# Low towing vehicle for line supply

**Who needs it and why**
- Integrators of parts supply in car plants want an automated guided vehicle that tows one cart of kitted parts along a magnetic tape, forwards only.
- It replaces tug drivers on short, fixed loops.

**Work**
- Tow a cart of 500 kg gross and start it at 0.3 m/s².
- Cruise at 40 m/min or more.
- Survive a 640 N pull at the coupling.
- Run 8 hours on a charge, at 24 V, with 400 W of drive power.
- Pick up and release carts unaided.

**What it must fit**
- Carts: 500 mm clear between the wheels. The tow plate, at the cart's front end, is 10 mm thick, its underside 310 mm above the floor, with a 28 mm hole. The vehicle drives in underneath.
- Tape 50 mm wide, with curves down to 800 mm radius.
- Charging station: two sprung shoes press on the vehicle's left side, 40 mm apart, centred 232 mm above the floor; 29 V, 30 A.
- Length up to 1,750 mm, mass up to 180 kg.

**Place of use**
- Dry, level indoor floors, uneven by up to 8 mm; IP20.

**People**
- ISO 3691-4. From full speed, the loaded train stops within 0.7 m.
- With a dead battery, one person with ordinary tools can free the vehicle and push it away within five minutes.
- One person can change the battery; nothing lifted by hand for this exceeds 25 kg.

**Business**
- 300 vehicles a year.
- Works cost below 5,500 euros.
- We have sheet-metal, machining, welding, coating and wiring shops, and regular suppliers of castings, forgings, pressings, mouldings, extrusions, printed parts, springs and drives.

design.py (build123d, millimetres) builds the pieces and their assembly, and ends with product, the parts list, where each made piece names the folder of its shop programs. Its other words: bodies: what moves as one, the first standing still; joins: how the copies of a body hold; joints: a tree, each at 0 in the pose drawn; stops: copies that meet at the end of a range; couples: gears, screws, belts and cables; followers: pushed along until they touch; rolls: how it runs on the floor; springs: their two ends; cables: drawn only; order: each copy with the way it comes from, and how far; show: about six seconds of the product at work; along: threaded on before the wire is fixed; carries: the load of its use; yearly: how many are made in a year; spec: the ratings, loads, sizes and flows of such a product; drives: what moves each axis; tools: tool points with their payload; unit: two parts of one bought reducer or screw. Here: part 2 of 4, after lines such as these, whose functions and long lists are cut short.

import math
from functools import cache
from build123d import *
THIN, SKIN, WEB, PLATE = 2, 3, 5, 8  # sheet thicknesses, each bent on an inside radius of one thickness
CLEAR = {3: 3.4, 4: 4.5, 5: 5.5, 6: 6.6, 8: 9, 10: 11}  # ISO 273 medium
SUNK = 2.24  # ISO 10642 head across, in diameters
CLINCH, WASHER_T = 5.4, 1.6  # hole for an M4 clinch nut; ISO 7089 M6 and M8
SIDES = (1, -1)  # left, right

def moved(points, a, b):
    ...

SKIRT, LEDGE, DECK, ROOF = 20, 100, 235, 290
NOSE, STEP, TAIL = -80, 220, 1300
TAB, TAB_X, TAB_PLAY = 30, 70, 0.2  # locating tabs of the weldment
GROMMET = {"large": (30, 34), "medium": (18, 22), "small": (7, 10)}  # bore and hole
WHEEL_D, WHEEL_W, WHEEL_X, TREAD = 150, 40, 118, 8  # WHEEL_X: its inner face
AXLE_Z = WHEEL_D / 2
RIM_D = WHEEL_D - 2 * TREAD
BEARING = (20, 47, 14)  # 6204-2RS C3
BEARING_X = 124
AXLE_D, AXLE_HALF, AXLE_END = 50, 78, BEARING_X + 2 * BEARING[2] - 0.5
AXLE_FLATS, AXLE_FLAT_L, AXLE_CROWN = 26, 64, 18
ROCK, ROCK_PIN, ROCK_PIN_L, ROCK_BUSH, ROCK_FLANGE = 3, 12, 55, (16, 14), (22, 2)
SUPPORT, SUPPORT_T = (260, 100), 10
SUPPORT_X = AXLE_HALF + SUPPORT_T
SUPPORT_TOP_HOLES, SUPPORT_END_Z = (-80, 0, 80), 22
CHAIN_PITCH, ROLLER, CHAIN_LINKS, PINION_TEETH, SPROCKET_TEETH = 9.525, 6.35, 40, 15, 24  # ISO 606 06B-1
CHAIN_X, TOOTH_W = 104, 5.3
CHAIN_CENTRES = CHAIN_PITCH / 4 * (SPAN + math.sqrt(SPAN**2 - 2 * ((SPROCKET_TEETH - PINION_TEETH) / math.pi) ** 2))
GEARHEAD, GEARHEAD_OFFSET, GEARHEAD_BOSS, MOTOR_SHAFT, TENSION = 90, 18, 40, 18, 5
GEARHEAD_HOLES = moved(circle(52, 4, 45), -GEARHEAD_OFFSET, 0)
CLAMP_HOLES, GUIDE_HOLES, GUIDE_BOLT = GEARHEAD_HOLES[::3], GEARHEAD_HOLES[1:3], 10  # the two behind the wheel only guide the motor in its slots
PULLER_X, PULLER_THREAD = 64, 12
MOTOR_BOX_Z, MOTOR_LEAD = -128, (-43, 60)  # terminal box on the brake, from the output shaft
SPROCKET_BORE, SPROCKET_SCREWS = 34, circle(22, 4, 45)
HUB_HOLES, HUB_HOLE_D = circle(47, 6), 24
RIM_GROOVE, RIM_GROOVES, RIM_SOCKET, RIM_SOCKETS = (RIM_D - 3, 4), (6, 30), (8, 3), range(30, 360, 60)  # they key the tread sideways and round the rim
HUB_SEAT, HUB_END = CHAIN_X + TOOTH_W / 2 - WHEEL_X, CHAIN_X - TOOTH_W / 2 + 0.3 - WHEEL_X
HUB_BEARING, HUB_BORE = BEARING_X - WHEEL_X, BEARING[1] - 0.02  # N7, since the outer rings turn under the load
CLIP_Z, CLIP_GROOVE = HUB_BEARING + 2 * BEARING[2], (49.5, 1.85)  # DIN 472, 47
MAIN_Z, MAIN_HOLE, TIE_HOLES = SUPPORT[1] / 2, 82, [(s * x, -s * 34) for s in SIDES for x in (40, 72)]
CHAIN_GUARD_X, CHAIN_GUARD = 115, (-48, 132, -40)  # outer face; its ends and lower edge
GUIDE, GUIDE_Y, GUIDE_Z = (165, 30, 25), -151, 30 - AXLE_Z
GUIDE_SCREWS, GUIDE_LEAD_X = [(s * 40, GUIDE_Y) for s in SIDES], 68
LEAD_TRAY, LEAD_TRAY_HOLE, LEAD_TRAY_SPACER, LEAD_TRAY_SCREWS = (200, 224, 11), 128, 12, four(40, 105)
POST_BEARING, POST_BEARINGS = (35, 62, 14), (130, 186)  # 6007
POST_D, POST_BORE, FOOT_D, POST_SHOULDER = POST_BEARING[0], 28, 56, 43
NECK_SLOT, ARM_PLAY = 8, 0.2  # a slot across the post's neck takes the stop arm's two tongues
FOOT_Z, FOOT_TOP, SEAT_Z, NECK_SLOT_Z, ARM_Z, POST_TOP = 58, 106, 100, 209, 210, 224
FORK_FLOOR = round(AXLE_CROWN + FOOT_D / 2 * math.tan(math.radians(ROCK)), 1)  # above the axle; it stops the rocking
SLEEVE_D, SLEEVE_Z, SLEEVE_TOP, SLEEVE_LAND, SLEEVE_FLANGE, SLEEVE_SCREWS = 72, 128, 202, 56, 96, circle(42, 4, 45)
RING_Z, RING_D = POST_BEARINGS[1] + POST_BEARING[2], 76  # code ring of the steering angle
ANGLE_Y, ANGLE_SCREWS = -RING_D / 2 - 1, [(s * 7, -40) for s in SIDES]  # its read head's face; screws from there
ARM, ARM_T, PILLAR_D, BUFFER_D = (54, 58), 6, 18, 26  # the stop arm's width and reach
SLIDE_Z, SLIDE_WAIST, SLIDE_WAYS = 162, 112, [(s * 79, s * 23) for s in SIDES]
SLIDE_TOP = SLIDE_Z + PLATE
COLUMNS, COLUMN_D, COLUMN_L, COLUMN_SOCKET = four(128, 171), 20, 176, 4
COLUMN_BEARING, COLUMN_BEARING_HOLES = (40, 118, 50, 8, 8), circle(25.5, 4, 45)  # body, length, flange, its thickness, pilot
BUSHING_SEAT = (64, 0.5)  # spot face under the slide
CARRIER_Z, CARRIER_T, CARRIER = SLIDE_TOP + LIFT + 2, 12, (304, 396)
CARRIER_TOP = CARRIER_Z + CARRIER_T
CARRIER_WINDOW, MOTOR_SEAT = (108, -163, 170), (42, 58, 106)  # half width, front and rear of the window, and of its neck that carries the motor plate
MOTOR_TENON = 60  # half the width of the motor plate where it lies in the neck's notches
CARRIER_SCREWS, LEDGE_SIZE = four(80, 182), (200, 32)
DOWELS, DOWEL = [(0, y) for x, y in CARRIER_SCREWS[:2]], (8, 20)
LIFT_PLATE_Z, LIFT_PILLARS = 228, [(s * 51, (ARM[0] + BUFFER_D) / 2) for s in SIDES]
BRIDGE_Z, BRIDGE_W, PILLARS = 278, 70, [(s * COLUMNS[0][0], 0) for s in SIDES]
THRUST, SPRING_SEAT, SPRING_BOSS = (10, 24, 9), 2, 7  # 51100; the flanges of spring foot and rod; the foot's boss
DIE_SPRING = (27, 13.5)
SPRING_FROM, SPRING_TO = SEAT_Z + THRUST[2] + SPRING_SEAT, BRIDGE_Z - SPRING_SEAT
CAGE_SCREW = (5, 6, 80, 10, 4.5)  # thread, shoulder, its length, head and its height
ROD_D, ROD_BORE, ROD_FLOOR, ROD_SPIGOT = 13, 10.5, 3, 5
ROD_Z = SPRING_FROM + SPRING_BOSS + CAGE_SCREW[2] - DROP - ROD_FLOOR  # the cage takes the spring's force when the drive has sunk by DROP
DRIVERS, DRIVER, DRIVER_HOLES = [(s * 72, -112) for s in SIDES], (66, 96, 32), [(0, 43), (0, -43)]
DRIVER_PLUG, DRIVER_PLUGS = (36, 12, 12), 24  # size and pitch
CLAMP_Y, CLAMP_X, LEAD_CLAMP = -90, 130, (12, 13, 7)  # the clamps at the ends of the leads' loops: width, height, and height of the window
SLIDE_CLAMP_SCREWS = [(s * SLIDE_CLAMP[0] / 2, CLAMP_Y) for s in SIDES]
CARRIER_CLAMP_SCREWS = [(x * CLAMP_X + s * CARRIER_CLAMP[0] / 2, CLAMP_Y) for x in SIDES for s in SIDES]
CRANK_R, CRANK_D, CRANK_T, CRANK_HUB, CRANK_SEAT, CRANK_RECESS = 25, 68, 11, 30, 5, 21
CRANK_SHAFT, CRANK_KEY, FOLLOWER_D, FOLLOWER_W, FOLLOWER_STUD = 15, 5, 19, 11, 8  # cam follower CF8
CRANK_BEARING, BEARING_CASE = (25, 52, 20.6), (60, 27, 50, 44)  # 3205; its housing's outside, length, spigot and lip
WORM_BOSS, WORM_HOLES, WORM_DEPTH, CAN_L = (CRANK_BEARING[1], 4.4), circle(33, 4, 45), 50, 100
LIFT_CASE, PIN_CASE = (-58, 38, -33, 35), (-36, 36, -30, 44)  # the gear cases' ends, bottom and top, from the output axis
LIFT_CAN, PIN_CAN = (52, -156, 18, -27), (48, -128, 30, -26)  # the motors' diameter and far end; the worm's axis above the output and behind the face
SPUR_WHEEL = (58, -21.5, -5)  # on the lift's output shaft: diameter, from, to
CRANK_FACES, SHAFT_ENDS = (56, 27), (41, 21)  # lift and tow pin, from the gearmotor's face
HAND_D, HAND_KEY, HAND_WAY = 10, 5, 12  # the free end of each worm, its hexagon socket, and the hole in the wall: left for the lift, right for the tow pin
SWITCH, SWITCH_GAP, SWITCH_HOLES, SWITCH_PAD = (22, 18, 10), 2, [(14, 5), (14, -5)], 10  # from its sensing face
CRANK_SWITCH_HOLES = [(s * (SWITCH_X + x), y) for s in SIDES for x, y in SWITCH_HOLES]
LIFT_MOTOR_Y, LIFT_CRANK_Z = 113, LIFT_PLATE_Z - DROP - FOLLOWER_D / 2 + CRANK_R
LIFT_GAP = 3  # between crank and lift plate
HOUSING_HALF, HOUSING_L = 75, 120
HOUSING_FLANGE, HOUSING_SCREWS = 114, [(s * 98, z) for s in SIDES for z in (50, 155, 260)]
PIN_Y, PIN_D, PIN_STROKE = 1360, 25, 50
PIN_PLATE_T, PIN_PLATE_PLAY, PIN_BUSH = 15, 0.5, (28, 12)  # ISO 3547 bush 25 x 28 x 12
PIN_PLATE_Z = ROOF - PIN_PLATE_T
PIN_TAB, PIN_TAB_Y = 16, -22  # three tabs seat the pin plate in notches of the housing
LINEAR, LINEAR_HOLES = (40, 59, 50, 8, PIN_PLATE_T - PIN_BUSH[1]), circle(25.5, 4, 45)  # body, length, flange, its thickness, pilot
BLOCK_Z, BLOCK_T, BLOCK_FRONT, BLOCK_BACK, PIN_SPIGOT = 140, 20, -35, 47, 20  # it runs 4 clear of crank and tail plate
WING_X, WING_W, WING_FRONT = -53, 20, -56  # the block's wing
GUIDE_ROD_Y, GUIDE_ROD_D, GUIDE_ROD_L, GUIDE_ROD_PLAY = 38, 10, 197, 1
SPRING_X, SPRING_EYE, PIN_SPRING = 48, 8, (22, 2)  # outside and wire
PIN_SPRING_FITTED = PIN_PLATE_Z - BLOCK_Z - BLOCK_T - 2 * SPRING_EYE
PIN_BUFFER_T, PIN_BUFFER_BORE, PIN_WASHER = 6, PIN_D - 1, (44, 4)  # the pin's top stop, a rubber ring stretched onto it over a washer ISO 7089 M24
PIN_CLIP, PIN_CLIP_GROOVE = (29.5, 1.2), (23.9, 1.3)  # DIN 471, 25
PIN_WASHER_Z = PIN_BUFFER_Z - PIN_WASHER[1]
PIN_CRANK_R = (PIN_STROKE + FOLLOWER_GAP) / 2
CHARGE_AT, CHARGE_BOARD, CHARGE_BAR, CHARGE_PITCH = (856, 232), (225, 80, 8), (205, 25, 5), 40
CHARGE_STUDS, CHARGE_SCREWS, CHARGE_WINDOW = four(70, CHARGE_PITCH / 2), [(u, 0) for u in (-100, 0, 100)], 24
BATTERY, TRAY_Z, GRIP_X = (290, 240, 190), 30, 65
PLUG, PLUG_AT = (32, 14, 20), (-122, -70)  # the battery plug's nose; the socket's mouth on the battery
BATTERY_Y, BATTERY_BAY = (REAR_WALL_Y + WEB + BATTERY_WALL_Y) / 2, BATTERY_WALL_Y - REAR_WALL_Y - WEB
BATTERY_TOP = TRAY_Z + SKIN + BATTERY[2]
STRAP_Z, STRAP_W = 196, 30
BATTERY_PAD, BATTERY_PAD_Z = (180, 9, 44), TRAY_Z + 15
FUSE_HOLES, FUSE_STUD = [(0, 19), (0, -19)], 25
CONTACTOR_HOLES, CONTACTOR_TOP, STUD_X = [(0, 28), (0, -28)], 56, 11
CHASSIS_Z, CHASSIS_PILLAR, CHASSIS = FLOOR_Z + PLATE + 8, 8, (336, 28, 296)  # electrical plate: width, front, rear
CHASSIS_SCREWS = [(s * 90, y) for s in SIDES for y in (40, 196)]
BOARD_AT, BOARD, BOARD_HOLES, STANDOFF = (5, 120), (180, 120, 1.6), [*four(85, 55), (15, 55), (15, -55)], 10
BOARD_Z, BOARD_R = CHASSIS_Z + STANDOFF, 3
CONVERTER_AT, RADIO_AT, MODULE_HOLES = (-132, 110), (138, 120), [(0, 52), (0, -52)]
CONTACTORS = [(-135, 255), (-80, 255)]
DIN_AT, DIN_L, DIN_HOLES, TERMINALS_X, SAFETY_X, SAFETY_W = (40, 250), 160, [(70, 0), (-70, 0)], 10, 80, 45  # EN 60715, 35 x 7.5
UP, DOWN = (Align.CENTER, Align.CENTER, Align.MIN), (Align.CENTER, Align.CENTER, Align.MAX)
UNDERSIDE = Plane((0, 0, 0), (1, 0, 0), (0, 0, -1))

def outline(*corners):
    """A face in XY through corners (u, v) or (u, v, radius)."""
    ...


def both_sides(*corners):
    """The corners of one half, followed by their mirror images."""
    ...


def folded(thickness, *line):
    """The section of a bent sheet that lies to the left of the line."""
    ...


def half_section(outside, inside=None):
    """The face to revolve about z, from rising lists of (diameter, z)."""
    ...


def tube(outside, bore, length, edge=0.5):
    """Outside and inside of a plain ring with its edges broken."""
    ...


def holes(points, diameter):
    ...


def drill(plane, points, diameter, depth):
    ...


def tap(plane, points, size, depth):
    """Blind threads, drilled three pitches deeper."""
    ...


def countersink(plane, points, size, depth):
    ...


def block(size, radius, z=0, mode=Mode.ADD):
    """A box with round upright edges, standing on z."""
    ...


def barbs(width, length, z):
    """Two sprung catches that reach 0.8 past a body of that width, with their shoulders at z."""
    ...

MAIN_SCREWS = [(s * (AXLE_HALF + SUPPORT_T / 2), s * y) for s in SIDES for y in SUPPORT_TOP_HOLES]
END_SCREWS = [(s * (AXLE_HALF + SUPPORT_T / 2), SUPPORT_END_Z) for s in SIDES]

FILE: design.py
def make_main_plate():
    with BuildPart() as plate:
        with BuildSketch():
            RectangleRounded(2 * SUPPORT_X + 6, SUPPORT[0] - 12, 6)
            holes([(0, 0)], MAIN_HOLE)
            holes(MAIN_SCREWS, CLEAR[5])
            holes(TIE_HOLES, 4.5)  # cable ties take the pull off the leads
            holes(LEAD_TRAY_SCREWS, 4)
            with Locations(*((s * (AXLE_HALF + MOTOR_BOX_Z), s * (CHAIN_CENTRES - GEARHEAD_OFFSET - 5)) for s in SIDES)):
                RectangleRounded(36, 50, 4, mode=Mode.SUBTRACT)
        extrude(amount=WEB)
    return plate.part


def make_cable_tray():
    """The leads' spirals lie on it, and its rims keep them off the wheels as they open."""
    width, length, height = LEAD_TRAY
    with BuildPart() as tray:
        extrude(Plane.XZ * folded(THIN, *both_sides((-width / 2, height), (-width / 2, 0))), length / 2, both=True)
        drill(Plane.XY.offset(THIN), [(0, 0)], LEAD_TRAY_HOLE, THIN)
        drill(Plane.XY.offset(THIN), LEAD_TRAY_SCREWS, CLEAR[4], THIN)
    return tray.part


def make_chain_guard():
    """The axle lies on x."""
    rear, front, foot = CHAIN_GUARD
    top = MAIN_Z + WEB + THIN
    with BuildPart() as guard:
        lid = folded(THIN, (CHAIN_GUARD_X, foot), (CHAIN_GUARD_X, top), (AXLE_HALF - 3, top))
        extrude(Plane.XZ.offset(-rear) * lid, front - rear - 4 * THIN, dir=(0, 1, 0))
        end = folded(THIN, (CHAIN_GUARD_X, 0), (CHAIN_GUARD_X, front), (SUPPORT_X + 4, front))
        extrude(Plane.XY.offset(foot) * end, top - foot - 4 * THIN, dir=(0, 0, 1))
        with BuildSketch(Plane.YZ.offset(CHAIN_GUARD_X)):
            with Locations((0, foot / 2)):
                SlotCenterToCenter(-foot, 60, rotation=90)
            upper, lower = moved(CLAMP_HOLES, CHAIN_CENTRES, 0)  # a key reaches the motor's clamp screws through these
            with Locations(upper):
                SlotCenterToCenter(TENSION, 8)
            with Locations((lower[0], foot)):
                RectangleRounded(TENSION + 8, 2 * (lower[1] + 4 - foot), 3)
        extrude(amount=-THIN, mode=Mode.SUBTRACT)
        drill(Plane.XY.offset(top), MAIN_SCREWS[1:3], CLEAR[5], THIN)
    return guard.part


def make_debris_plate():
    back, shelf, front = -SUPPORT[0] / 2, GUIDE_Z + GUIDE[2], GUIDE_Y - GUIDE[1] / 2 - 3
    with BuildPart() as plate:
        section = folded(THIN, (front, GUIDE_Z - 8), (front, shelf), (back, shelf), (back, SUPPORT_END_Z + 10))
        extrude(Plane.YZ * section, SUPPORT_X + 3, both=True)
        wide, narrow = SUPPORT_X + 3, GUIDE[0] / 2  # its front corners pass the columns' bushings
        plan = outline(*both_sides((narrow, front - THIN), (narrow, GUIDE_Y), (wide, back - 3 * THIN), (wide, back + THIN)))
        extrude(plan, AXLE_Z, both=True, mode=Mode.INTERSECT)
        drill(Plane.XZ.offset(THIN - back), [*END_SCREWS, (-PULLER_X, SUPPORT_END_Z)], CLEAR[5], THIN)
        drill(Plane.XY.offset(shelf + THIN), GUIDE_SCREWS, CLEAR[4], THIN)
        drill(Plane.XY.offset(shelf + THIN), [(GUIDE_LEAD_X, GUIDE_Y)], 11, THIN)
    return plate.part


def make_tension_strip():
    """One at each end of the bogie: a screw through it draws a motor along its slots and tightens the chain."""
    with BuildPart() as strip:
        with BuildSketch(Plane.XZ):
            with Locations((0, SUPPORT_END_Z)):
                RectangleRounded(2 * SUPPORT_X + 6, 20, 3)
            holes([*END_SCREWS, (PULLER_X, SUPPORT_END_Z)], CLEAR[5])
        extrude(amount=-WEB)
    return strip.part


def make_guide_sensor():
    with BuildPart() as sensor:
        block(GUIDE, 2)
        drill(Plane.XY.offset(GUIDE[2]), moved(GUIDE_SCREWS, 0, -GUIDE_Y), 4, 8)
        with Locations((GUIDE_LEAD_X, 0, GUIDE[2])):
            Cylinder(5, 10, align=UP)
    return sensor.part


PULLER_AT = (GEARHEAD / 2 - GEARHEAD_OFFSET, SUPPORT_END_Z, PULLER_X - AXLE_HALF)  # a tapped hole in the gearhead's side


def make_gearmotor():
    """Gearhead, motor and brake; the output axis is z and the mounting face z = 0."""
    with BuildPart() as motor:
        with BuildSketch():
            with Locations((-GEARHEAD_OFFSET, 0)):
                RectangleRounded(GEARHEAD, GEARHEAD, 7)
        extrude(amount=-60)
        with Locations((-GEARHEAD_OFFSET, 0, -60)):
            Cylinder(43, 50, align=DOWN)
            Cylinder(35, 88, align=DOWN)
        with Locations((-GEARHEAD_OFFSET, 45, MOTOR_BOX_Z)):
            Box(30, 40, 30)
        with Locations(Location((MOTOR_LEAD[0] + 5, MOTOR_LEAD[1], MOTOR_BOX_Z), (0, 90, 0))):
            Cylinder(5, 10)
        Cylinder(GEARHEAD_BOSS / 2, 4, align=UP)
        drill(Plane.XY.offset(4), [(0, 0)], MOTOR_SHAFT + 0.1, 30)
        drill(Plane.XY, GEARHEAD_HOLES, 8, 16)
        drill(Plane(PULLER_AT, z_dir=(1, 0, 0)), [(0, 0)], 5, PULLER_THREAD)
    return motor.part


PINION_HUB, PINION_Z = 34, SUPPORT_X + 3 - AXLE_HALF
MOTOR_KEY = (6, MOTOR_SHAFT / 2 + 2.5)  # DIN 6885: width, and its top from the axis


def make_motor_shaft():
    with BuildPart() as shaft:
        revolve(half_section([(MOTOR_SHAFT, -26), (MOTOR_SHAFT, 31), (MOTOR_SHAFT - 2, 32)]), Axis.Z)
        with Locations((0, MOTOR_KEY[1] / 2, PINION_Z)):
            Box(*MOTOR_KEY, 17, align=UP)
    return shaft.part


def pitch_radius(teeth):
    return CHAIN_PITCH / 2 / math.sin(math.pi / teeth)


def toothed(teeth, start):
    """A sprocket's outline, with a gap at that angle."""
    pitch, seat = pitch_radius(teeth), ROLLER / 2 + 0.05
    with BuildSketch() as wheel:
        Circle(pitch + 2.8)
        with PolarLocations(pitch, teeth, start):
            Circle(seat, mode=Mode.SUBTRACT)
            Polygon((-0.8, -seat + 0.12), (3.5, -seat - 1.7), (3.5, seat + 1.7), (-0.8, seat - 0.12), align=None, mode=Mode.SUBTRACT)
    return wheel.sketch


def make_pinion():
    face = CHAIN_X - AXLE_HALF - PINION_Z - TOOTH_W / 2
    teeth = toothed(PINION_TEETH, 0)
    with BuildPart() as pinion:
        extrude(Plane.XY.offset(face) * teeth, TOOTH_W)
        Cylinder(PINION_HUB / 2 - 1, face, align=UP)
        drill(Plane.XY.offset(20), [(0, 0)], MOTOR_SHAFT + 0.02, 20)
        with Locations((0, MOTOR_KEY[1] / 2 + 0.1, 0)):
            Box(MOTOR_KEY[0] + 0.02, MOTOR_KEY[1], 20, align=UP, mode=Mode.SUBTRACT)
        drill(Plane((0, PINION_HUB / 2, 4), z_dir=(0, 1, 0)), [(0, 0)], 5, 8)
    return pinion.part


def make_sprocket():
    teeth = toothed(SPROCKET_TEETH, 180)
    with BuildPart() as sprocket:
        extrude(teeth, TOOTH_W)
        drill(Plane.XY.offset(TOOTH_W), [(0, 0)], SPROCKET_BORE + 0.05, TOOTH_W)
        drill(Plane.XY.offset(TOOTH_W), SPROCKET_SCREWS, CLEAR[5], TOOTH_W)
    return sprocket.part


def chain_pins():
    """The rollers' centres, from the far side of the large sprocket round the pinion and back."""
    large, small = pitch_radius(SPROCKET_TEETH), pitch_radius(PINION_TEETH)
    leave = math.acos((large - small) / CHAIN_CENTRES)
    on_large, on_small = SPROCKET_TEETH * (math.pi - leave) / math.tau, PINION_TEETH * leave / math.tau
    half, upper = CHAIN_LINKS // 2, []
    for k in range(half + 1):
        angle = max(math.pi - math.tau * k / SPROCKET_TEETH, leave) if k < half - on_small else math.tau * (half - k) / PINION_TEETH
        run = min(max((k - on_large) / (half - on_large - on_small), 0), 1)
        radius = large + run * (small - large)
        upper.append((run * CHAIN_CENTRES + radius * math.cos(angle), radius * math.sin(angle)))
    return upper + [(x, -y) for x, y in reversed(upper[1:-1])]


def make_chain():
    pins, inside, plate = chain_pins(), 5.72 / 2, 1.3
    with BuildPart() as chain:
        for outer in (0, 1):
            for s in SIDES:
                with BuildSketch(Plane.XY.offset(s * (inside + outer * plate))):
                    for a, b in zip(pins[outer::2], [*pins, pins[0]][outer + 1 :: 2]):
                        SlotCenterPoint(((a[0] + b[0]) / 2, (a[1] + b[1]) / 2), a, 8.2 - outer * 0.4)
                extrude(amount=s * plate)
        with Locations(*pins):
            Cylinder(ROLLER / 2, 2 * inside)
    return chain.part


HUB_BOSS, HUB_WAY = 56, 29
HUB_OUTSIDE = [(SPROCKET_BORE - 1, HUB_END), (SPROCKET_BORE, HUB_END + 0.5), (SPROCKET_BORE, HUB_SEAT), (HUB_BOSS - 1, HUB_SEAT), (HUB_BOSS, HUB_SEAT + 0.5),
               (HUB_BOSS, 0), (RIM_D, 0), (RIM_D, WHEEL_W)]
HUB_INSIDE = [(HUB_WAY, HUB_END), (HUB_WAY, HUB_BEARING - 1), (41, HUB_BEARING - 1), (41, HUB_BEARING), (HUB_BORE, HUB_BEARING), (HUB_BORE, WHEEL_W - 1), (HUB_BORE + 2, WHEEL_W)]


def rim_keys(mode):
    """Two grooves and a row of sockets in the rim, which the tread fills."""
    floor, width = RIM_GROOVE
    for z in RIM_GROOVES:
        revolve(half_section([(RIM_D, z), (RIM_D, z + width)], [(floor, z), (floor, z + width)]), Axis.Z, mode=mode)
    for angle in RIM_SOCKETS:
        with Locations(Rot(0, 0, angle) * Location((RIM_D / 2 - RIM_SOCKET[1], 0, WHEEL_W / 2), (0, 90, 0))):
            Cylinder(RIM_SOCKET[0] / 2, RIM_SOCKET[1] + 1, align=UP, mode=mode)
            Cone(0, RIM_SOCKET[0] / 2, 0.3 * RIM_SOCKET[0], align=DOWN, mode=mode)  # the drill's point


def make_hub():
    with BuildPart() as hub:
        revolve(half_section(HUB_OUTSIDE, HUB_INSIDE), Axis.Z)
        rim_keys(Mode.SUBTRACT)
        drill(Plane.XY.offset(CLIP_Z + CLIP_GROOVE[1]), [(0, 0)], *CLIP_GROOVE)
        drill(Plane.XY.offset(WHEEL_W), HUB_HOLES, HUB_HOLE_D, WHEEL_W)
        tap(Plane.YX.offset(-HUB_SEAT), SPROCKET_SCREWS, 5, 9)
    return hub.part


TREAD_OUTSIDE = [(WHEEL_D - 5, 0), (WHEEL_D - 0.6, 2.5), (WHEEL_D, WHEEL_W / 2), (WHEEL_D - 0.6, WHEEL_W - 2.5), (WHEEL_D - 5, WHEEL_W)]


def make_tread():
    with BuildPart() as tread:
        revolve(half_section(TREAD_OUTSIDE, [(RIM_D, 0), (RIM_D, WHEEL_W)]), Axis.Z)
        rim_keys(Mode.ADD)
    return tread.part


COLLAR = tube(26, BEARING[0] + 0.2, BEARING_X - SUPPORT_X)


def make_collar():
    with BuildPart() as collar:
        revolve(half_section(*COLLAR), Axis.Z)
    return collar.part


def make_end_washer():
    with BuildPart() as washer:
        with BuildSketch():
            Circle(14)
            holes([(0, 0)], CLEAR[8])
        extrude(amount=SKIN)
    return washer.part


def make_circlip():
    with BuildPart() as clip:
        with BuildSketch():
            Circle(CLIP_GROOVE[0] / 2)
            holes([(0, 0)], 42)
            with Locations((23, 0)):
                Rectangle(10, 10, mode=Mode.SUBTRACT)
        extrude(amount=1.75)
    return clip.part


def make_ring(bore, outside, width):
    """A ring of a bearing."""
    with BuildPart() as ring:
        revolve(half_section(*tube(outside, bore, width, 0.3)), Axis.Z)
    return ring.part


# ================================================================ post, suspension and lift
POST_OUTSIDE = [(d, z - AXLE_Z) for d, z in [
    (FOOT_D - 2, FOOT_Z), (FOOT_D, FOOT_Z + 1), (FOOT_D, FOOT_TOP - 1), (FOOT_D - 2, FOOT_TOP), (POST_SHOULDER, FOOT_TOP),
    (POST_SHOULDER, POST_BEARINGS[0]), (POST_D, POST_BEARINGS[0]), (POST_D, POST_TOP - 1.2), (POST_D - 2.4, POST_TOP)]]
POST_THREAD = (1.5, 11)  # pitch and length of the M35 thread
FORK_W = AXLE_FLATS + 2 * ROCK_FLANGE[1] + 0.2


def make_post():
    """The rocking pin lies on y."""
    with BuildPart() as post:
        revolve(half_section(POST_OUTSIDE), Axis.Z)
        drill(Plane.XY.offset(POST_TOP - AXLE_Z), [(0, 0)], POST_BORE, POST_TOP - SEAT_Z)
        with Locations((0, 0, FORK_FLOOR)):
            Box(FOOT_D, FORK_W, FOOT_D, align=DOWN, mode=Mode.SUBTRACT)
        drill(Plane.XZ.offset(FOOT_D / 2), [(0, 0)], ROCK_BUSH[0], FOOT_D)
        with Locations((0, 0, NECK_SLOT_Z - AXLE_Z)):
            Box(NECK_SLOT, FOOT_D, POST_TOP, align=UP, mode=Mode.SUBTRACT)
    return post.part


SLEEVE_L, SLEEVE_COLLAR, LAND_FROM, LAND_TO = (z - SLEEVE_Z for z in (SLEEVE_TOP, SLIDE_TOP, POST_BEARINGS[0] + POST_BEARING[2], POST_BEARINGS[1]))
SLEEVE_SEAT = POST_BEARING[1] - 0.02  # N7
SLEEVE_OUTSIDE = [(SLEEVE_D - 2, 0), (SLEEVE_D, 1), (SLEEVE_D, SLEEVE_COLLAR), (SLEEVE_FLANGE - 1, SLEEVE_COLLAR), (SLEEVE_FLANGE, SLEEVE_COLLAR + 0.5),
                  (SLEEVE_FLANGE, SLEEVE_COLLAR + PLATE - 0.5), (SLEEVE_FLANGE - 1, SLEEVE_COLLAR + PLATE), (SLEEVE_D, SLEEVE_COLLAR + PLATE), (SLEEVE_D, SLEEVE_L - 1), (SLEEVE_D - 2, SLEEVE_L)]
SLEEVE_INSIDE = [(SLEEVE_SEAT + 1.6, 0), (SLEEVE_SEAT, 0.8), (SLEEVE_SEAT, LAND_FROM), (SLEEVE_LAND, LAND_FROM), (SLEEVE_LAND, LAND_TO), (SLEEVE_SEAT, LAND_TO),
                 (SLEEVE_SEAT, SLEEVE_L - 0.8), (SLEEVE_SEAT + 1.6, SLEEVE_L)]
BUSH = tube(POST_SHOULDER - 1, POST_D + 0.2, LAND_TO - LAND_FROM)


def make_sleeve():
    with BuildPart() as sleeve:
        revolve(half_section(SLEEVE_OUTSIDE, SLEEVE_INSIDE), Axis.Z)
        drill(Plane.XY.offset(SLEEVE_COLLAR + PLATE), SLEEVE_SCREWS, CLEAR[6], PLATE)
    return sleeve.part


def make_post_bush():
    """It spaces the inner rings of the post's bearings."""
    with BuildPart() as bush:
        revolve(half_section(*BUSH), Axis.Z)
    return bush.part


COLUMN_BEARING_SCREWS = [p for at in COLUMNS for p in moved(COLUMN_BEARING_HOLES, *at)]
DRIVER_SCREWS = [p for at in DRIVERS for p in moved(DRIVER_HOLES, *at)]


def make_slide():
    """The lift's crank and gearmotor dip into the bay between its rear arms. The bushings' four seats are milled in one set-up."""
    (x, y), end = COLUMNS[0], CARRIER[1] / 2
    inner, outer, root = x - 30, x + 26, y - 31
    with BuildPart() as slide:
        with BuildSketch():
            add(outline(*both_sides((inner, -165, 6), (inner, -end, 5), (outer, -end, 5), (outer, -root + 10, 20), (SLIDE_WAIST, -60, 30), (SLIDE_WAIST, 60, 30), (outer, root - 10, 20),
                                    (outer, end, 5), (inner, end, 5), (inner, root, 20), (46, 66, 6), (46, 54, 5))))
            holes([(0, 0)], SLEEVE_D + 0.3)
            holes(COLUMNS, COLUMN_BEARING[0] + 0.4)
            holes(SLIDE_WAYS, GROMMET["large"][1])
            holes([*SLEEVE_SCREWS, *COLUMN_BEARING_SCREWS], 6)
            holes([*DRIVER_SCREWS, *moved(ANGLE_SCREWS, 0, ANGLE_Y), *SLIDE_CLAMP_SCREWS], 4)
        extrude(amount=PLATE)
        drill(UNDERSIDE, COLUMNS, *BUSHING_SEAT)
        countersink(UNDERSIDE, [(x, -y) for x, y in LIFT_PILLARS], 8, PLATE)
    return slide.part


COLUMN_OUTSIDE, COLUMN_THREAD = tube(COLUMN_D, 0, COLUMN_L)[0], 20


def make_column():
    with BuildPart() as column:
        revolve(half_section(COLUMN_OUTSIDE), Axis.Z)
        tap(Plane.XY.offset(COLUMN_L), [(0, 0)], 10, COLUMN_THREAD)
    return column.part


def make_linear_bearing(shaft, sizes, screws, size):
    """A ball bushing with a square flange, whose face lies at z = 0, and a pilot above it."""
    body, length, flange, thickness, pilot = sizes
    with BuildPart() as bearing:
        block((flange, flange, thickness), 10, -thickness)
        with Locations((0, 0, pilot)):
            Cylinder(body / 2, length, align=DOWN)
        drill(Plane.XY.offset(pilot), [(0, 0)], shaft + 0.03, length)
        drill(Plane.XY, screws, CLEAR[size], thickness)
    return bearing.part

def make_carrier():
    """What stands on the slide rises through its window. The columns' four sockets are milled in one set-up after welding."""
    (half, front, rear), (neck, start, end) = CARRIER_WINDOW, MOTOR_SEAT
    with BuildPart() as carrier:
        with BuildSketch():
            RectangleRounded(*CARRIER, 10)
            add(outline(*both_sides((half, front, 5), (half, start, 10), (neck, start, 4), (neck, end, 4), (half, end, 10), (half, rear, 10))), mode=Mode.SUBTRACT)
            with Locations((0, LIFT_MOTOR_Y - BEARING_CASE[1] - PLATE / 2)):
                Rectangle(2 * MOTOR_TENON + TAB_PLAY, PLATE + TAB_PLAY, mode=Mode.SUBTRACT)
            holes(CARRIER_SCREWS, 8)
            holes(CARRIER_CLAMP_SCREWS, 4)
            holes(DOWELS, DOWEL[0] - 0.03)
            holes(PILLARS, PILLAR_SPIGOT[0] + TAB_PLAY)
            holes(COLUMNS, CLEAR[10])
        extrude(amount=CARRIER_T)
        drill(UNDERSIDE, COLUMNS, COLUMN_D + 0.02, COLUMN_SOCKET)
    return carrier.part


def make_motor_plate():
    """The crank's axis is z."""
    foot, tongue, low = CARRIER_TOP - LIFT_CRANK_Z, MOTOR_SEAT[0] - 1, -BEARING_CASE[0] / 2 - 5
    with BuildPart() as plate:
        with BuildSketch():
            add(outline(*both_sides((tongue, low, 6), (tongue, foot - CARRIER_T), (MOTOR_TENON, foot - CARRIER_T), (MOTOR_TENON, foot), (80, foot), (80, 14, 6), (34, 36, 6))))
            holes([(0, 0)], BEARING_CASE[2] + 0.3)
            with Locations((0, 36)):
                Rectangle(CRANK_SHAFT + 3, 36, mode=Mode.SUBTRACT)  # the gearmotor's shaft drops in through this
            holes(CRANK_SWITCH_HOLES, 3)
        extrude(amount=PLATE)
        countersink(Plane.XY.offset(PLATE), WORM_HOLES, 5, PLATE)
    return plate.part


def make_lift_plate():
    """The follower runs under its rear edge."""
    x, y = LIFT_PILLARS[0]
    rear, margin = LIFT_MOTOR_Y - CRANK_FACES[0] - LIFT_GAP, BUFFER_D / 2
    with BuildPart() as plate:
        with BuildSketch():
            add(outline(*both_sides((x + margin, y - margin, 8), (x + margin, rear, 8))))
        extrude(amount=PLATE)
        countersink(Plane.XY.offset(PLATE), LIFT_PILLARS, 8, PLATE)
    return plate.part


def make_stop_arm():
    width, reach = ARM
    with BuildPart() as arm:
        with BuildSketch():
            Circle(width / 2)
            add(outline(*both_sides((width / 2, -reach, 3), (width / 2, 0))))
            holes([(0, 0)], POST_D + ARM_PLAY)
            Rectangle(NECK_SLOT - ARM_PLAY, POST_SHOULDER)  # the tongues
            Rectangle(NECK_SLOT, POST_BORE + 1, mode=Mode.SUBTRACT)  # they end clear of the die spring
        extrude(amount=ARM_T)
    return arm.part


NUT_T = POST_TOP - ARM_Z - ARM_T


def make_lock_nut():
    with BuildPart() as nut:
        revolve(half_section(*tube(52, POST_D, NUT_T, 0.8)), Axis.Z)
        with PolarLocations(26, 4):
            Box(4, 5, NUT_T, align=UP, mode=Mode.SUBTRACT)
    return nut.part


def make_code_ring():
    height = ARM_Z - RING_Z
    with BuildPart() as ring:
        revolve(half_section([(POST_SHOULDER, 0), (POST_SHOULDER, 4), (RING_D, 4), (RING_D, height - 1), (POST_SHOULDER, height - 1), (POST_SHOULDER, height)],
                             [(POST_D + 0.05, 0), (POST_D + 0.05, height)]), Axis.Z)
    return ring.part


def make_angle_sensor():
    """Its face lies on y = 0 and reaches over the sleeve's flange."""
    top = ARM_Z - 1 - SLIDE_TOP
    with BuildPart() as sensor:
        extrude(Plane.YZ * outline((-12, 0), (-12, 20), (0, 28), (0, top), (-33, top), (-33, 4), (-47, 4), (-47, 0)), 14, both=True)
        drill(Plane.XY.offset(4), ANGLE_SCREWS, CLEAR[4], 4)
    return sensor.part


PILLAR_L, LIFT_PILLAR_L, PILLAR_THREAD = BRIDGE_Z - CARRIER_TOP, LIFT_PLATE_Z - SLIDE_TOP, 15
PILLAR_SPIGOT, PILLAR_BORE = (15, 8), 8.5
PILLAR_OUTSIDE = [(PILLAR_SPIGOT[0] - 1, -PILLAR_SPIGOT[1]), (PILLAR_SPIGOT[0], 0.5 - PILLAR_SPIGOT[1]), (PILLAR_SPIGOT[0], 0), (PILLAR_D, 0), (PILLAR_D, PILLAR_L - 0.5), (PILLAR_D - 1, PILLAR_L)]


def make_pillar():
    """It is welded into the carrier. The bridge's long screw runs on below its thread, and so lets the spring down into its cage from any height."""
    with BuildPart() as pillar:
        revolve(half_section(PILLAR_OUTSIDE), Axis.Z)
        drill(Plane.XY.offset(PILLAR_L), [(0, 0)], 8, PILLAR_THREAD)
        drill(Plane.XY.offset(PILLAR_L - PILLAR_THREAD), [(0, 0)], PILLAR_BORE, PILLAR_L)
    return pillar.part


def make_lift_pillar():
    with BuildPart() as pillar:
        revolve(half_section(tube(PILLAR_D, 0, LIFT_PILLAR_L)[0]), Axis.Z)
        tap(Plane.XY.offset(LIFT_PILLAR_L), [(0, 0)], 8, PILLAR_THREAD)
        tap(Plane.YX, [(0, 0)], 8, PILLAR_THREAD)
    return pillar.part


def make_buffer():
    with BuildPart() as buffer:
        with BuildSketch():
            Circle(BUFFER_D / 2)
            holes([(0, 0)], PILLAR_D)
        extrude(amount=LIFT_PILLAR_L)
    return buffer.part


def make_bridge():
    end = PILLARS[0][0] + 14
    with BuildPart() as bridge:
        with BuildSketch():
            add(outline(*both_sides((20, -BRIDGE_W / 2, 20), (end, -15, 10), (end, 15, 10), (20, BRIDGE_W / 2, 20))))
            holes([(0, 0)], ROD_D + 0.3)
        extrude(amount=PLATE)
        countersink(Plane.XY.offset(PLATE), PILLARS, 8, PLATE)
    return bridge.part


# Foot, rod and cage screw hold the spring as one cartridge, which is closed once in a bench press and changed as a whole.
ROD_L, ROD_HOLE = SPRING_TO - ROD_Z, CAGE_SCREW[1] + 0.5
ROD_TOP = ROD_L + SPRING_SEAT + ROD_SPIGOT
ROD_OUTSIDE = [(ROD_D - 2, 0), (ROD_D, 2), (ROD_D, ROD_L), (DIE_SPRING[0], ROD_L), (DIE_SPRING[0], ROD_L + SPRING_SEAT), (ROD_D, ROD_L + SPRING_SEAT), (ROD_D, ROD_TOP - 0.5), (ROD_D - 1, ROD_TOP)]
FOOT_SPIGOT, FOOT_BOSS, FOOT_THREAD = (THRUST[0] - 0.1, THRUST[2] - 1), SPRING_SEAT + SPRING_BOSS, 12
SPRING_FOOT = [(FOOT_SPIGOT[0] - 1, -FOOT_SPIGOT[1]), (FOOT_SPIGOT[0], 0.5 - FOOT_SPIGOT[1]), (FOOT_SPIGOT[0], 0), (DIE_SPRING[0], 0), (DIE_SPRING[0], SPRING_SEAT),
               (ROD_D, SPRING_SEAT), (ROD_D, FOOT_BOSS - 2), (ROD_D - 2, FOOT_BOSS)]


def make_spring_rod():
    """The cage screw's head runs in its bore."""
    with BuildPart() as rod:
        revolve(half_section(ROD_OUTSIDE, [(ROD_HOLE, 0), (ROD_HOLE, ROD_FLOOR), (ROD_BORE, ROD_FLOOR), (ROD_BORE, ROD_TOP)]), Axis.Z)
    return rod.part


def make_spring_foot():
    """It stands on the thrust bearing in the post."""
    with BuildPart() as foot:
        revolve(half_section(SPRING_FOOT), Axis.Z)
        tap(Plane.XY.offset(FOOT_BOSS), [(0, 0)], CAGE_SCREW[0], FOOT_THREAD)
    return foot.part


def make_coil(outside, inside, length):
    with BuildPart() as coil:
        Cylinder(outside / 2, length, align=UP)
        Cylinder(inside / 2, length, align=UP, mode=Mode.SUBTRACT)
    return coil.part


def make_die_spring():
    return make_coil(*DIE_SPRING, SPRING_TO - SPRING_FROM)


def make_driver():
    width, length, height = DRIVER
    with BuildPart() as driver:
        block((width, length, 3), 3)
        block((width, length - 22, height), 2)
        with Locations((0, 0, height)), GridLocations(0, DRIVER_PLUGS, 1, 3):
            Box(*DRIVER_PLUG, align=UP)  # keyed plugs: supply; signals and safety; motor
        drill(Plane.XY.offset(3), DRIVER_HOLES, CLEAR[4], 3)
    return driver.part


def make_lead_clamp(pitch):
    """Two halves with a rubber lining, drawn as one."""
    width, height, window = LEAD_CLAMP
    with BuildPart() as clamp:
        block((pitch + 10, width, height), 2)
        with Locations((0, 0, height / 2)):
            Box(pitch - 10, width, window, mode=Mode.SUBTRACT)
        drill(Plane.XY.offset(height), [(s * pitch / 2, 0) for s in SIDES], CLEAR[4], height)
    return clamp.part


# ================================================================ crank unit of lift and tow pin; the gearmotor's face lies at z = 0
CRANK_RADII = (CRANK_R, PIN_CRANK_R)
CRANK_KEY_TOP = CRANK_SHAFT / 2 + 2  # DIN 6885, 5 x 5
SHAFT_COLLAR, SHAFT_THREAD, CRANK_SEATS = 20, 14, [end + 0.5 for end in SHAFT_ENDS]  # an end screw clamps each crank against its shaft's collar
BEARING_END = WORM_BOSS[1] + CRANK_BEARING[2]
WORM_L = LIFT_CASE[1] - LIFT_CASE[0] - 8


def worm_case(case, can):
    (left, right, bottom, top), (diameter, end, rise, depth) = case, can
    extrude(outline((left, bottom, 12), (right, bottom, 12), (right, top, 12), (left, top, 12)), WORM_DEPTH, dir=(0, 0, -1))
    with Locations(Location((end, rise, depth), (0, 90, 0))):
        Cylinder(diameter / 2, CAN_L, align=UP)
    Cylinder(WORM_BOSS[0] / 2, WORM_BOSS[1], align=UP)
    drill(Plane.XY.offset(WORM_BOSS[1]), [(0, 0)], BEARING_CASE[3], 1)
    drill(Plane.XY.offset(WORM_BOSS[1]), [(0, 0)], SHAFT_COLLAR + 0.1, WORM_BOSS[1] + 30)
    drill(Plane.XY, WORM_HOLES, 5, 12)


def make_lift_motor():
    """The motor's worm drives a wheel beside the output, whose pinion drives the spur wheel; that middle shaft is not drawn."""
    diameter, start, end = SPUR_WHEEL
    with BuildPart() as motor:
        worm_case(LIFT_CASE, LIFT_CAN)
        drill(Plane.XY.offset(end + 1), [(0, 0)], diameter + 1, end - start + 2)
        drill(Plane.YZ.offset(LIFT_CASE[1]), [LIFT_CAN[2:]], HAND_D + 0.1, WORM_L)
    return motor.part


def make_pin_motor():
    """Its worm and wheel are not drawn, only the socket in the worm's free end: 30 turns there lower the tow pin of a dead vehicle."""
    with BuildPart() as motor:
        worm_case(PIN_CASE, PIN_CAN)
        with BuildSketch(Plane.YZ.offset(PIN_CASE[1])):
            with Locations(PIN_CAN[2:]):
                RegularPolygon(HAND_KEY / 2, 6, major_radius=False)
        extrude(amount=-8, mode=Mode.SUBTRACT)
    return motor.part


def make_worm_shaft(end, wheel=None):
    with BuildPart() as shaft:
        revolve(half_section([(SHAFT_COLLAR, -30), (SHAFT_COLLAR, CRANK_SEAT), (CRANK_SHAFT, CRANK_SEAT), (CRANK_SHAFT, end - 0.5), (CRANK_SHAFT - 1, end)]), Axis.Z)
        with Locations((0, CRANK_KEY_TOP / 2, CRANK_SEAT + 2)):
            Box(CRANK_KEY - 0.02, CRANK_KEY_TOP, end - CRANK_SEAT - 4, align=UP)
        drill(Plane.XY.offset(end), [(0, 0)], 6, SHAFT_THREAD)
        if wheel:
            revolve(half_section([(wheel[0], z) for z in wheel[1:]]), Axis.Z)
    return shaft.part


def make_hand_shaft():
    """The worm. 150 turns of a cordless driver in its free end, at 0.2 N m, raise the drive of a dead vehicle."""
    with BuildPart() as shaft:
        Cylinder(HAND_D / 2, WORM_L, align=DOWN)
        with BuildSketch():
            RegularPolygon(HAND_KEY / 2, 6, major_radius=False)
        extrude(amount=-8, mode=Mode.SUBTRACT)
    return shaft.part


def make_blanking_plug():
    with BuildPart() as plug:
        revolve(half_section([(HAND_WAY - 1, -SKIN - 2), (HAND_WAY + 0.8, -SKIN), (HAND_WAY, -SKIN), (HAND_WAY, 0), (HAND_WAY + 3, 0), (HAND_WAY + 1, 1)],
                             [(HAND_WAY - 3, -SKIN - 2), (HAND_WAY - 3, -0.5), (0, -0.5), (0, 1)]), Axis.Z)
    return plug.part


CASE_L = BEARING_CASE[1] + 5
CASE_OUTSIDE = [(BEARING_CASE[0] - 1, 0), (BEARING_CASE[0], 0.5), (BEARING_CASE[0], BEARING_CASE[1]), (BEARING_CASE[2], BEARING_CASE[1]), (BEARING_CASE[2], CASE_L - 1), (BEARING_CASE[2] - 2, CASE_L)]
CASE_INSIDE = [(CRANK_BEARING[1] + 1, 0), (CRANK_BEARING[1], 0.5), (CRANK_BEARING[1], BEARING_END), (BEARING_CASE[3], BEARING_END), (BEARING_CASE[3], CASE_L)]


def make_crank_housing():
    """Its bearing carries the lift's load, and leaves only the torque to the gearmotor."""
    with BuildPart() as housing:
        revolve(half_section(CASE_OUTSIDE, CASE_INSIDE), Axis.Z)
    return housing.part


def crank_section(k):
    """Outside and inside of the lift's crank (0), whose hub runs in a bearing, or the tow pin's (1)."""
    face, floor, bore, journal = CRANK_FACES[k], CRANK_SEATS[k], CRANK_SHAFT + 0.02, CRANK_BEARING[0]
    hub = [[(journal - 1.6, CRANK_SEAT), (journal, CRANK_SEAT + 0.8), (journal, BEARING_END), (CRANK_HUB, BEARING_END)], [(CRANK_HUB - 1.6, CRANK_SEAT), (CRANK_HUB, CRANK_SEAT + 0.8)]][k]
    disc = [(d, z + face - CRANK_T) for d, z in tube(CRANK_D, 0, CRANK_T)[0]]
    return [*hub, (CRANK_HUB, face - CRANK_T), *disc], [(bore + 1, CRANK_SEAT), (bore, CRANK_SEAT + 0.5), (bore, floor), (CRANK_RECESS, floor), (CRANK_RECESS, face)]


def crank_disc(k):
    revolve(half_section(*crank_section(k)), Axis.Z)
    with Locations((0, (CRANK_KEY_TOP + 0.3) / 2, 0)):
        Box(CRANK_KEY, CRANK_KEY_TOP + 0.3, CRANK_FACES[k], align=UP, mode=Mode.SUBTRACT)
    drill(Plane.XY.offset(CRANK_FACES[k]), [(0, -CRANK_RADII[k])], FOLLOWER_STUD, CRANK_T)


FLAG_WAYS, FLAG_THREAD = ((-1, 0, 0), (0, 1, 0)), 10  # a quarter turn from the lift's follower, opposite the pin's
FLAGS = [Plane((x * CRANK_D / 2, y * CRANK_D / 2, face - CRANK_T / 2), z_dir=(x, y, z)) for (x, y, z), face in zip(FLAG_WAYS, CRANK_FACES)]


def make_crank():
    with BuildPart() as crank:
        crank_disc(0)
        tap(FLAGS[0], [(0, 0)], 5, FLAG_THREAD)
    return crank.part


def make_pin_crank():
    with BuildPart() as crank:
        crank_disc(1)
        tap(FLAGS[1], [(0, 0)], 5, FLAG_THREAD)
    return crank.part


def make_follower():
    with BuildPart() as follower:
        revolve(half_section([(FOLLOWER_STUD - 1, -20), (FOLLOWER_STUD, -19.5), (FOLLOWER_STUD, 0), (13, 0), (13, 1), (FOLLOWER_D, 1), (FOLLOWER_D, 1 + FOLLOWER_W)]), Axis.Z)
        with BuildSketch(Plane.XY.offset(1 + FOLLOWER_W)):
            RegularPolygon(2, 6, major_radius=False)
        extrude(amount=-3, mode=Mode.SUBTRACT)
    return follower.part


def switch_block(height):
    with BuildPart() as switch:
        with BuildSketch():
            with Locations((SWITCH[0] / 2, 0)):
                RectangleRounded(*SWITCH[:2], 1.5)
            holes(SWITCH_HOLES, CLEAR[3])
        extrude(amount=height)
    return switch.part


def make_limit_switch():
    return switch_block(SWITCH[2])


def make_switch_pad():
    return switch_block(SWITCH_PAD)


# ================================================================ coupling; the tow pin's axis is z
def pin_tabs(y, play=0.0):
    """Seen from above, with the pin's axis at that y."""
    with Locations((0, y + PIN_TAB_Y)):
        Rectangle(2 * HOUSING_HALF, PIN_TAB + play)
    with Locations((0, y + TAIL + HOUSING_L - PIN_Y)):
        Rectangle(PIN_TAB + play, 2 * WEB, align=(Align.CENTER, Align.MAX))


def make_tow_housing():
    """Its flanges lie on y = 0."""
    inner = HOUSING_HALF - WEB
    with BuildPart() as housing:
        hat = folded(WEB, *both_sides((-HOUSING_FLANGE, 0), (-inner, 0), (-inner, HOUSING_L - WEB)))
        extrude(Plane.XY.offset(SKIRT) * hat, ROOF - SKIRT, dir=(0, 0, 1))
        drill(Plane.XZ, HOUSING_SCREWS, CLEAR[6], WEB)
        with BuildSketch(Plane.XY.offset(PIN_PLATE_Z)):
            pin_tabs(PIN_Y - TAIL, TAB_PLAY)
        extrude(amount=PIN_PLATE_T, mode=Mode.SUBTRACT)
    return housing.part


def make_pin_plate():
    """It is welded into the housing. The seats of the bush and of the linear bearing's pilot are bored in one set-up."""
    half = HOUSING_HALF - WEB - PIN_PLATE_PLAY
    with BuildPart() as plate:
        with BuildSketch():
            add(outline(*both_sides((half, TAIL + PIN_PLATE_PLAY - PIN_Y), (half, TAIL + HOUSING_L - WEB - PIN_Y, WEB))))
            pin_tabs(0)
            holes([(0, 0)], PIN_BUSH[0])
        extrude(amount=PIN_PLATE_T)
        drill(UNDERSIDE, [(0, 0)], LINEAR[0] + 0.02, LINEAR[4])
        tap(UNDERSIDE, [*LINEAR_HOLES, *((s * SPRING_X, 0) for s in SIDES)], 5, 10)
        tap(UNDERSIDE, [(0, -GUIDE_ROD_Y)], 6, GUIDE_ROD_END[1] + 1.5)
    return plate.part


GUIDE_ROD_END, GUIDE_ROD_RELIEF, TOMMY = (6, 8.5), (4.7, 2), (4, 6 - GUIDE_ROD_L)  # thread and its relief; the hole for a tommy bar
GUIDE_ROD_OUTSIDE = [(GUIDE_ROD_D - 3, -GUIDE_ROD_L), (GUIDE_ROD_D, 1.5 - GUIDE_ROD_L), (GUIDE_ROD_D, 0), (GUIDE_ROD_END[0], 0),
                     (GUIDE_ROD_END[0], GUIDE_ROD_END[1] - 0.6), (GUIDE_ROD_END[0] - 1.2, GUIDE_ROD_END[1])]


def make_guide_rod():
    """It hangs from the pin plate, as the pin's guides do, and keeps the block from turning."""
    neck, width = GUIDE_ROD_RELIEF
    with BuildPart() as rod:
        revolve(half_section(GUIDE_ROD_OUTSIDE), Axis.Z)
        revolve(half_section([(GUIDE_ROD_D, 0), (GUIDE_ROD_D, width)], [(neck, 0), (neck, width)]), Axis.Z, mode=Mode.SUBTRACT)
        drill(Plane.YZ.offset(GUIDE_ROD_D / 2), [(0, TOMMY[1])], TOMMY[0], GUIDE_ROD_D)
    return rod.part


def make_pin_bush():
    """It takes the cart's pull close under the pin's free end; its bore closes by 0.06 as it is pressed in."""
    with BuildPart() as bush:
        revolve(half_section(*tube(PIN_BUSH[0] + 0.06, PIN_D + 0.14, PIN_BUSH[1], 0.4)), Axis.Z)
    return bush.part


PIN_L = ROOF + PIN_STROKE - BLOCK_Z
PIN_OUTSIDE = [(PIN_SPIGOT - 1.6, 0), (PIN_SPIGOT - 0.03, 0.8), (PIN_SPIGOT - 0.03, BLOCK_T), (PIN_D - 1, BLOCK_T), (PIN_D, BLOCK_T + 0.5), (PIN_D, PIN_L - 4), (PIN_D - 5, PIN_L)]
PIN_GROOVE = (PIN_SPIGOT - 2, 6)  # for the set screw's tip
PIN_CLIP_SEAT = (PIN_WASHER_Z - BLOCK_Z - PIN_CLIP[1], PIN_WASHER_Z - BLOCK_Z - PIN_CLIP[1] + PIN_CLIP_GROOVE[1])  # the circlip's groove, from and to


def make_tow_pin():
    low, high = (BLOCK_T - PIN_GROOVE[1]) / 2, (BLOCK_T + PIN_GROOVE[1]) / 2
    with BuildPart() as pin:
        revolve(half_section(PIN_OUTSIDE), Axis.Z)
        revolve(half_section([(PIN_D, low), (PIN_D, high)], [(PIN_GROOVE[0], low), (PIN_GROOVE[0], high)]), Axis.Z, mode=Mode.SUBTRACT)
        revolve(half_section([(PIN_D, z) for z in PIN_CLIP_SEAT], [(PIN_CLIP_GROOVE[0], z) for z in PIN_CLIP_SEAT]), Axis.Z, mode=Mode.SUBTRACT)
    return pin.part


def make_pin_clip():
    with BuildPart() as clip:
        with BuildSketch():
            Circle(PIN_CLIP[0] / 2)
            holes([(0, 0)], PIN_CLIP_GROOVE[0])
            with Locations((PIN_D / 2, 0)):
                Rectangle(10, 3, mode=Mode.SUBTRACT)
        extrude(amount=PIN_CLIP[1])
    return clip.part


def make_pin_buffer():
    """Rubber of 80 Shore A. It lands on the linear bearing when the pin springs up into the cart's hole, and keeps that blow off the gearmotor."""
    with BuildPart() as buffer:
        with BuildSketch():
            Circle(LINEAR[0] / 2)
            holes([(0, 0)], PIN_BUFFER_BORE)
        extrude(amount=PIN_BUFFER_T)
    return buffer.part


def make_pin_block():
    """The follower runs on its front edge, its wing reaches past the crank to a switch, and its fork runs on the guide rod."""
    outer, inner, side = WING_X - WING_W / 2, WING_X + WING_W / 2, SPRING_X + 10
    gap, floor = (GUIDE_ROD_D + GUIDE_ROD_PLAY) / 2, GUIDE_ROD_Y - GUIDE_ROD_D / 2 - 3
    fork = both_sides((gap + 10, 22, 8), (gap + 10, BLOCK_BACK, 4), (gap, BLOCK_BACK, 1), (gap, floor, 3))
    with BuildPart() as slider:
        with BuildSketch():
            add(outline((outer, WING_FRONT, 3), (inner, WING_FRONT, 3), (inner, BLOCK_FRONT, 2), (CRANK_R + 12, BLOCK_FRONT, 5), (side, -8, 5), (side, 8, 5), *fork, (outer, 8, 6)))
            holes([(0, 0)], PIN_SPIGOT)
        extrude(amount=BLOCK_T)
        tap(Plane.XY.offset(BLOCK_T), [(s * SPRING_X, 0) for s in SIDES], 5, 10)
        drill(Plane.XZ.offset(-BLOCK_FRONT), [(0, BLOCK_T / 2)], 6, -BLOCK_FRONT)
    return slider.part


def make_shoulder_screw(size, d, length, head, height):
    """ISO 7379: thread, shoulder and head."""
    with BuildPart() as screw:
        tip, top = -size - 5, length + height
        revolve(half_section([(size - 1, tip), (size, tip + 0.5), (size, 0), (d, 0), (d, length), (head, length), (head, top - 0.5), (head - 1, top)]), Axis.Z)
        with BuildSketch(Plane.XY.offset(top)):
            RegularPolygon(d / 4, 6, major_radius=False)
        extrude(amount=-0.6 * height, mode=Mode.SUBTRACT)
    return screw.part


def make_spring_post():
    with BuildPart() as post:
        revolve(half_section([(4, -8), (5, -7.5), (5, 0), (9, 0), (9, 2)]), Axis.Z)
        with BuildSketch(Plane.XZ):
            add(outline(*both_sides((PIN_SPRING[0] / 2, 2, 2), (PIN_SPRING[0] / 2, SPRING_EYE))))
            holes([(0, 5)], 3)
        extrude(amount=1.5, both=True)
    return post.part


def make_pin_spring():
    outside, wire = PIN_SPRING
    return make_coil(outside, outside - 2 * wire, PIN_SPRING_FITTED)


# ================================================================ battery and charging
def make_battery_tray():
    """A channel with flared sides, welded between the bulkheads; the battery bulkhead is set against it."""
    x = BATTERY[0] / 2 + 2 * SKIN + 1
    with BuildPart() as tray:
        extrude(Plane.XZ * folded(SKIN, *both_sides((-x - 10, 50), (-x, 30), (-x, 0))), BATTERY_BAY / 2, both=True)
    return tray.part


def make_battery_pad():
    """Its back lies on y = 0; its bevel guides the battery down."""
    length, thickness, height = BATTERY_PAD
    with BuildPart() as pad:
        extrude(Plane.YZ * outline((0, 0), (thickness, 0, 2), (thickness, height / 2, 20), (1, height), (0, height)), length / 2, both=True)
    return pad.part


def make_battery_strap():
    """Its tongue enters the rear bulkhead; its leg is screwed to the back of the battery bulkhead."""
    y, screw = BATTERY_BAY / 2 + WEB, STRAP_Z - BATTERY_TOP
    with BuildPart() as strap:
        extrude(Plane.YZ * folded(SKIN, (1 - y, 0), (y, 0), (y, screw - 13)), STRAP_W / 2, both=True)
        with BuildSketch(Plane.XZ.offset(-y)):
            with Locations((0, screw)):
                SlotCenterToCenter(4, CLEAR[5], rotation=90)
        extrude(amount=-SKIN, mode=Mode.SUBTRACT)
    return strap.part


def stud_terminal():
    """An M6 stud with its lug and nut, under a rubber boot."""
    Cylinder(6, 9, align=UP)
    Cylinder(4.5, 13, align=UP)


PLUG_WALL, PLUG_GRIP = 2, 30
PLUG_SEAT = Plane((*PLUG_AT, BATTERY[2] + PLUG_WALL + PLUG[1] / 2), (-1, 0, 0), (0, 1, 0))


def make_battery():
    """Its poles and the data line of its management unit end in a finger-proof, keyed socket."""
    width, height, depth = PLUG
    with BuildPart() as battery:
        block(BATTERY, 8)
        chamfer(battery.edges().group_by(Axis.Z)[0], 3)
        with Locations(*((s * GRIP_X, 0, BATTERY[2]) for s in SIDES)):
            Box(70, 120, 40, align=DOWN, mode=Mode.SUBTRACT)
            Box(16, 120, 12, align=DOWN)  # carrying grips
        with Locations(PLUG_SEAT):
            Box(width + 2 * PLUG_WALL, height + 2 * PLUG_WALL, 2 * depth, align=DOWN)
            Box(width + 0.2, height + 0.2, depth, align=DOWN, mode=Mode.SUBTRACT)
            with Locations((0, 0, -depth / 2)):
                Box(width + 2 * PLUG_WALL, 9, 7, align=DOWN, mode=Mode.SUBTRACT)  # windows for the plug's catches
    return battery.part


def make_battery_plug():
    width, height, depth = PLUG
    with BuildPart() as plug:
        block(PLUG, 1, -depth)
        block((width + 2 * PLUG_WALL, height + PLUG_WALL, PLUG_GRIP), 2)
        barbs(width, 8, -depth / 2)
    return plug.part


def slope_ends(size):
    """At 45 degrees above an edge of 1, so that the station's shoes can slide on."""
    length, width, height = size
    extrude(Plane.XZ * outline(*both_sides((length / 2, 0), (length / 2, 1), (length / 2 - height + 1, height))), width, both=True, mode=Mode.INTERSECT)


def make_charge_board():
    with BuildPart() as board:
        block(CHARGE_BOARD, 3)
        slope_ends(CHARGE_BOARD)
        drill(Plane.XY.offset(CHARGE_BOARD[2]), CHARGE_STUDS, CLEAR[6], CHARGE_BOARD[2])
        countersink(Plane.XY.offset(CHARGE_BOARD[2]), CHARGE_SCREWS, 4, CHARGE_BOARD[2])
    return board.part


def make_charge_bar():
    with BuildPart() as bar:
        block(CHARGE_BAR, 3)
        slope_ends(CHARGE_BAR)
        countersink(Plane.XY.offset(CHARGE_BAR[2]), [(u, 0) for u, v in CHARGE_STUDS if v > 0], 6, CHARGE_BAR[2])
    return bar.part


# ================================================================ electrics
UNIT_HOLES = [*moved(MODULE_HOLES, *CONVERTER_AT), *moved(MODULE_HOLES, *RADIO_AT), *moved(DIN_HOLES, *DIN_AT), *(p for at in CONTACTORS for p in moved(CONTACTOR_HOLES, *at))]


def make_electrical_plate():
    width, front, rear = CHASSIS
    with BuildPart() as plate:
        with BuildSketch():
            add(outline(*both_sides((width / 2, front, 5), (width / 2, rear, 5))))
            holes(CHASSIS_SCREWS, CLEAR[4])
            holes(moved(BOARD_HOLES, *BOARD_AT), 4.2)
            holes(UNIT_HOLES, CLINCH)
        extrude(amount=THIN)
    return plate.part


def make_control_board():
    with BuildPart() as board:
        block(BOARD, BOARD_R)
        drill(Plane.XY.offset(BOARD[2]), BOARD_HOLES, 3.2, BOARD[2])
    return board.part


def make_module(width, height):
    """A boxed unit with two mounting ears and a plug at each end."""
    with BuildPart() as module:
        block((width, 116, 2), 3)
        block((width, 90, height), 3)
        with Locations((0, 0, height)), GridLocations(0, 70, 1, 2):
            Box(24, 12, 10, align=UP)
        drill(Plane.XY.offset(2), MODULE_HOLES, CLEAR[4], 2)
    return module.part


def make_contactor():
    with BuildPart() as contactor:
        block((20, 68, 3), 4)
        block((42, 42, CONTACTOR_TOP - 12), 8)
        with Locations(*((s * STUD_X, 0, CONTACTOR_TOP - 12) for s in SIDES)):
            stud_terminal()
        drill(Plane.XY.offset(3), CONTACTOR_HOLES, CLEAR[4], 3)
    return contactor.part


def make_stud_block(studs, cap=0):
    """An insulating base with studs at those places along it."""
    with BuildPart() as holder:
        block((20, 50, 3), 4)
        block((2 * max(studs) + 20, 24, 18), 4)
        if cap:
            block((26, 14, 18 + cap), 2)
        with Locations(*((x, 0, 18) for x in studs)):
            stud_terminal()
        drill(Plane.XY.offset(3), FUSE_HOLES, CLEAR[4], 3)
    return holder.part


def make_din_rail():
    with BuildPart() as rail:
        extrude(Plane.YZ * outline(*both_sides((13.5, 0), (13.5, 6.5), (17.5, 6.5), (17.5, 7.5), (12.5, 7.5), (12.5, 1))), DIN_L / 2, both=True)
        drill(Plane.XY.offset(1), DIN_HOLES, CLEAR[4], 1)
    return rail.part


def make_din_unit(width, length, height):
    """A housing that snaps onto the rail, whose top lies at z = 0, with a step of terminals at each end."""
    with BuildPart() as unit:
        half = length / 2
        side = both_sides((17.5, 0), (17.5, -1), (16.9, -1), (18, -4), (half, -4), (half, height - 14), (half - 12, height - 14), (half - 12, height))
        extrude(Plane.YZ * outline(*side), width / 2, both=True)
        for s in SIDES:
            drill(Plane.XY.offset(height - 14), [(k * 7, s * (half - 6)) for k in range(-int(width // 16), int(width // 16) + 1)], 4.6, 3)
    return unit.part


def make_grommet(size, wall):
    bore, hole = GROMMET[size]
    with BuildPart() as grommet:
        revolve(half_section([(hole - 1, -wall - 2), (hole + 1.2, -wall), (hole, -wall), (hole, 0), (hole + 4, 0), (hole + 3, 1.5)], [(bore, -wall - 2), (bore, 1.5)]), Axis.Z)
    return grommet.part


def make_saddle():
    with BuildPart() as saddle:
        block((22, 12, 7), 2)
        with Locations((0, 0, 3.5)), GridLocations(14, 0, 2, 1):
            Box(4, 12, 2, mode=Mode.SUBTRACT)
        drill(Plane.XY.offset(7), [(0, 0)], 4, 7)
    return saddle.part


# ================================================================ standard parts
HEADS = {  # across, high, key
    "ISO4762": {3: (5.5, 3, 2.5), 4: (7, 4, 3), 5: (8.5, 5, 4), 6: (10, 6, 5), 8: (13, 8, 6)},
    "ISO7380": {3: (5.7, 1.65, 2), 4: (7.6, 2.2, 2.5), 5: (9.5, 2.75, 3), 6: (10.5, 3.3, 4), 8: (14, 4.4, 5), 10: (17.5, 5.5, 6)},
    "ISO10642": {d: (SUNK * d, 0, key) for d, key in ((4, 2.5), (5, 3), (6, 4), (8, 5))},
    "ISO4026": {d: (d, 0, d / 2) for d in (4, 5, 6)},
}
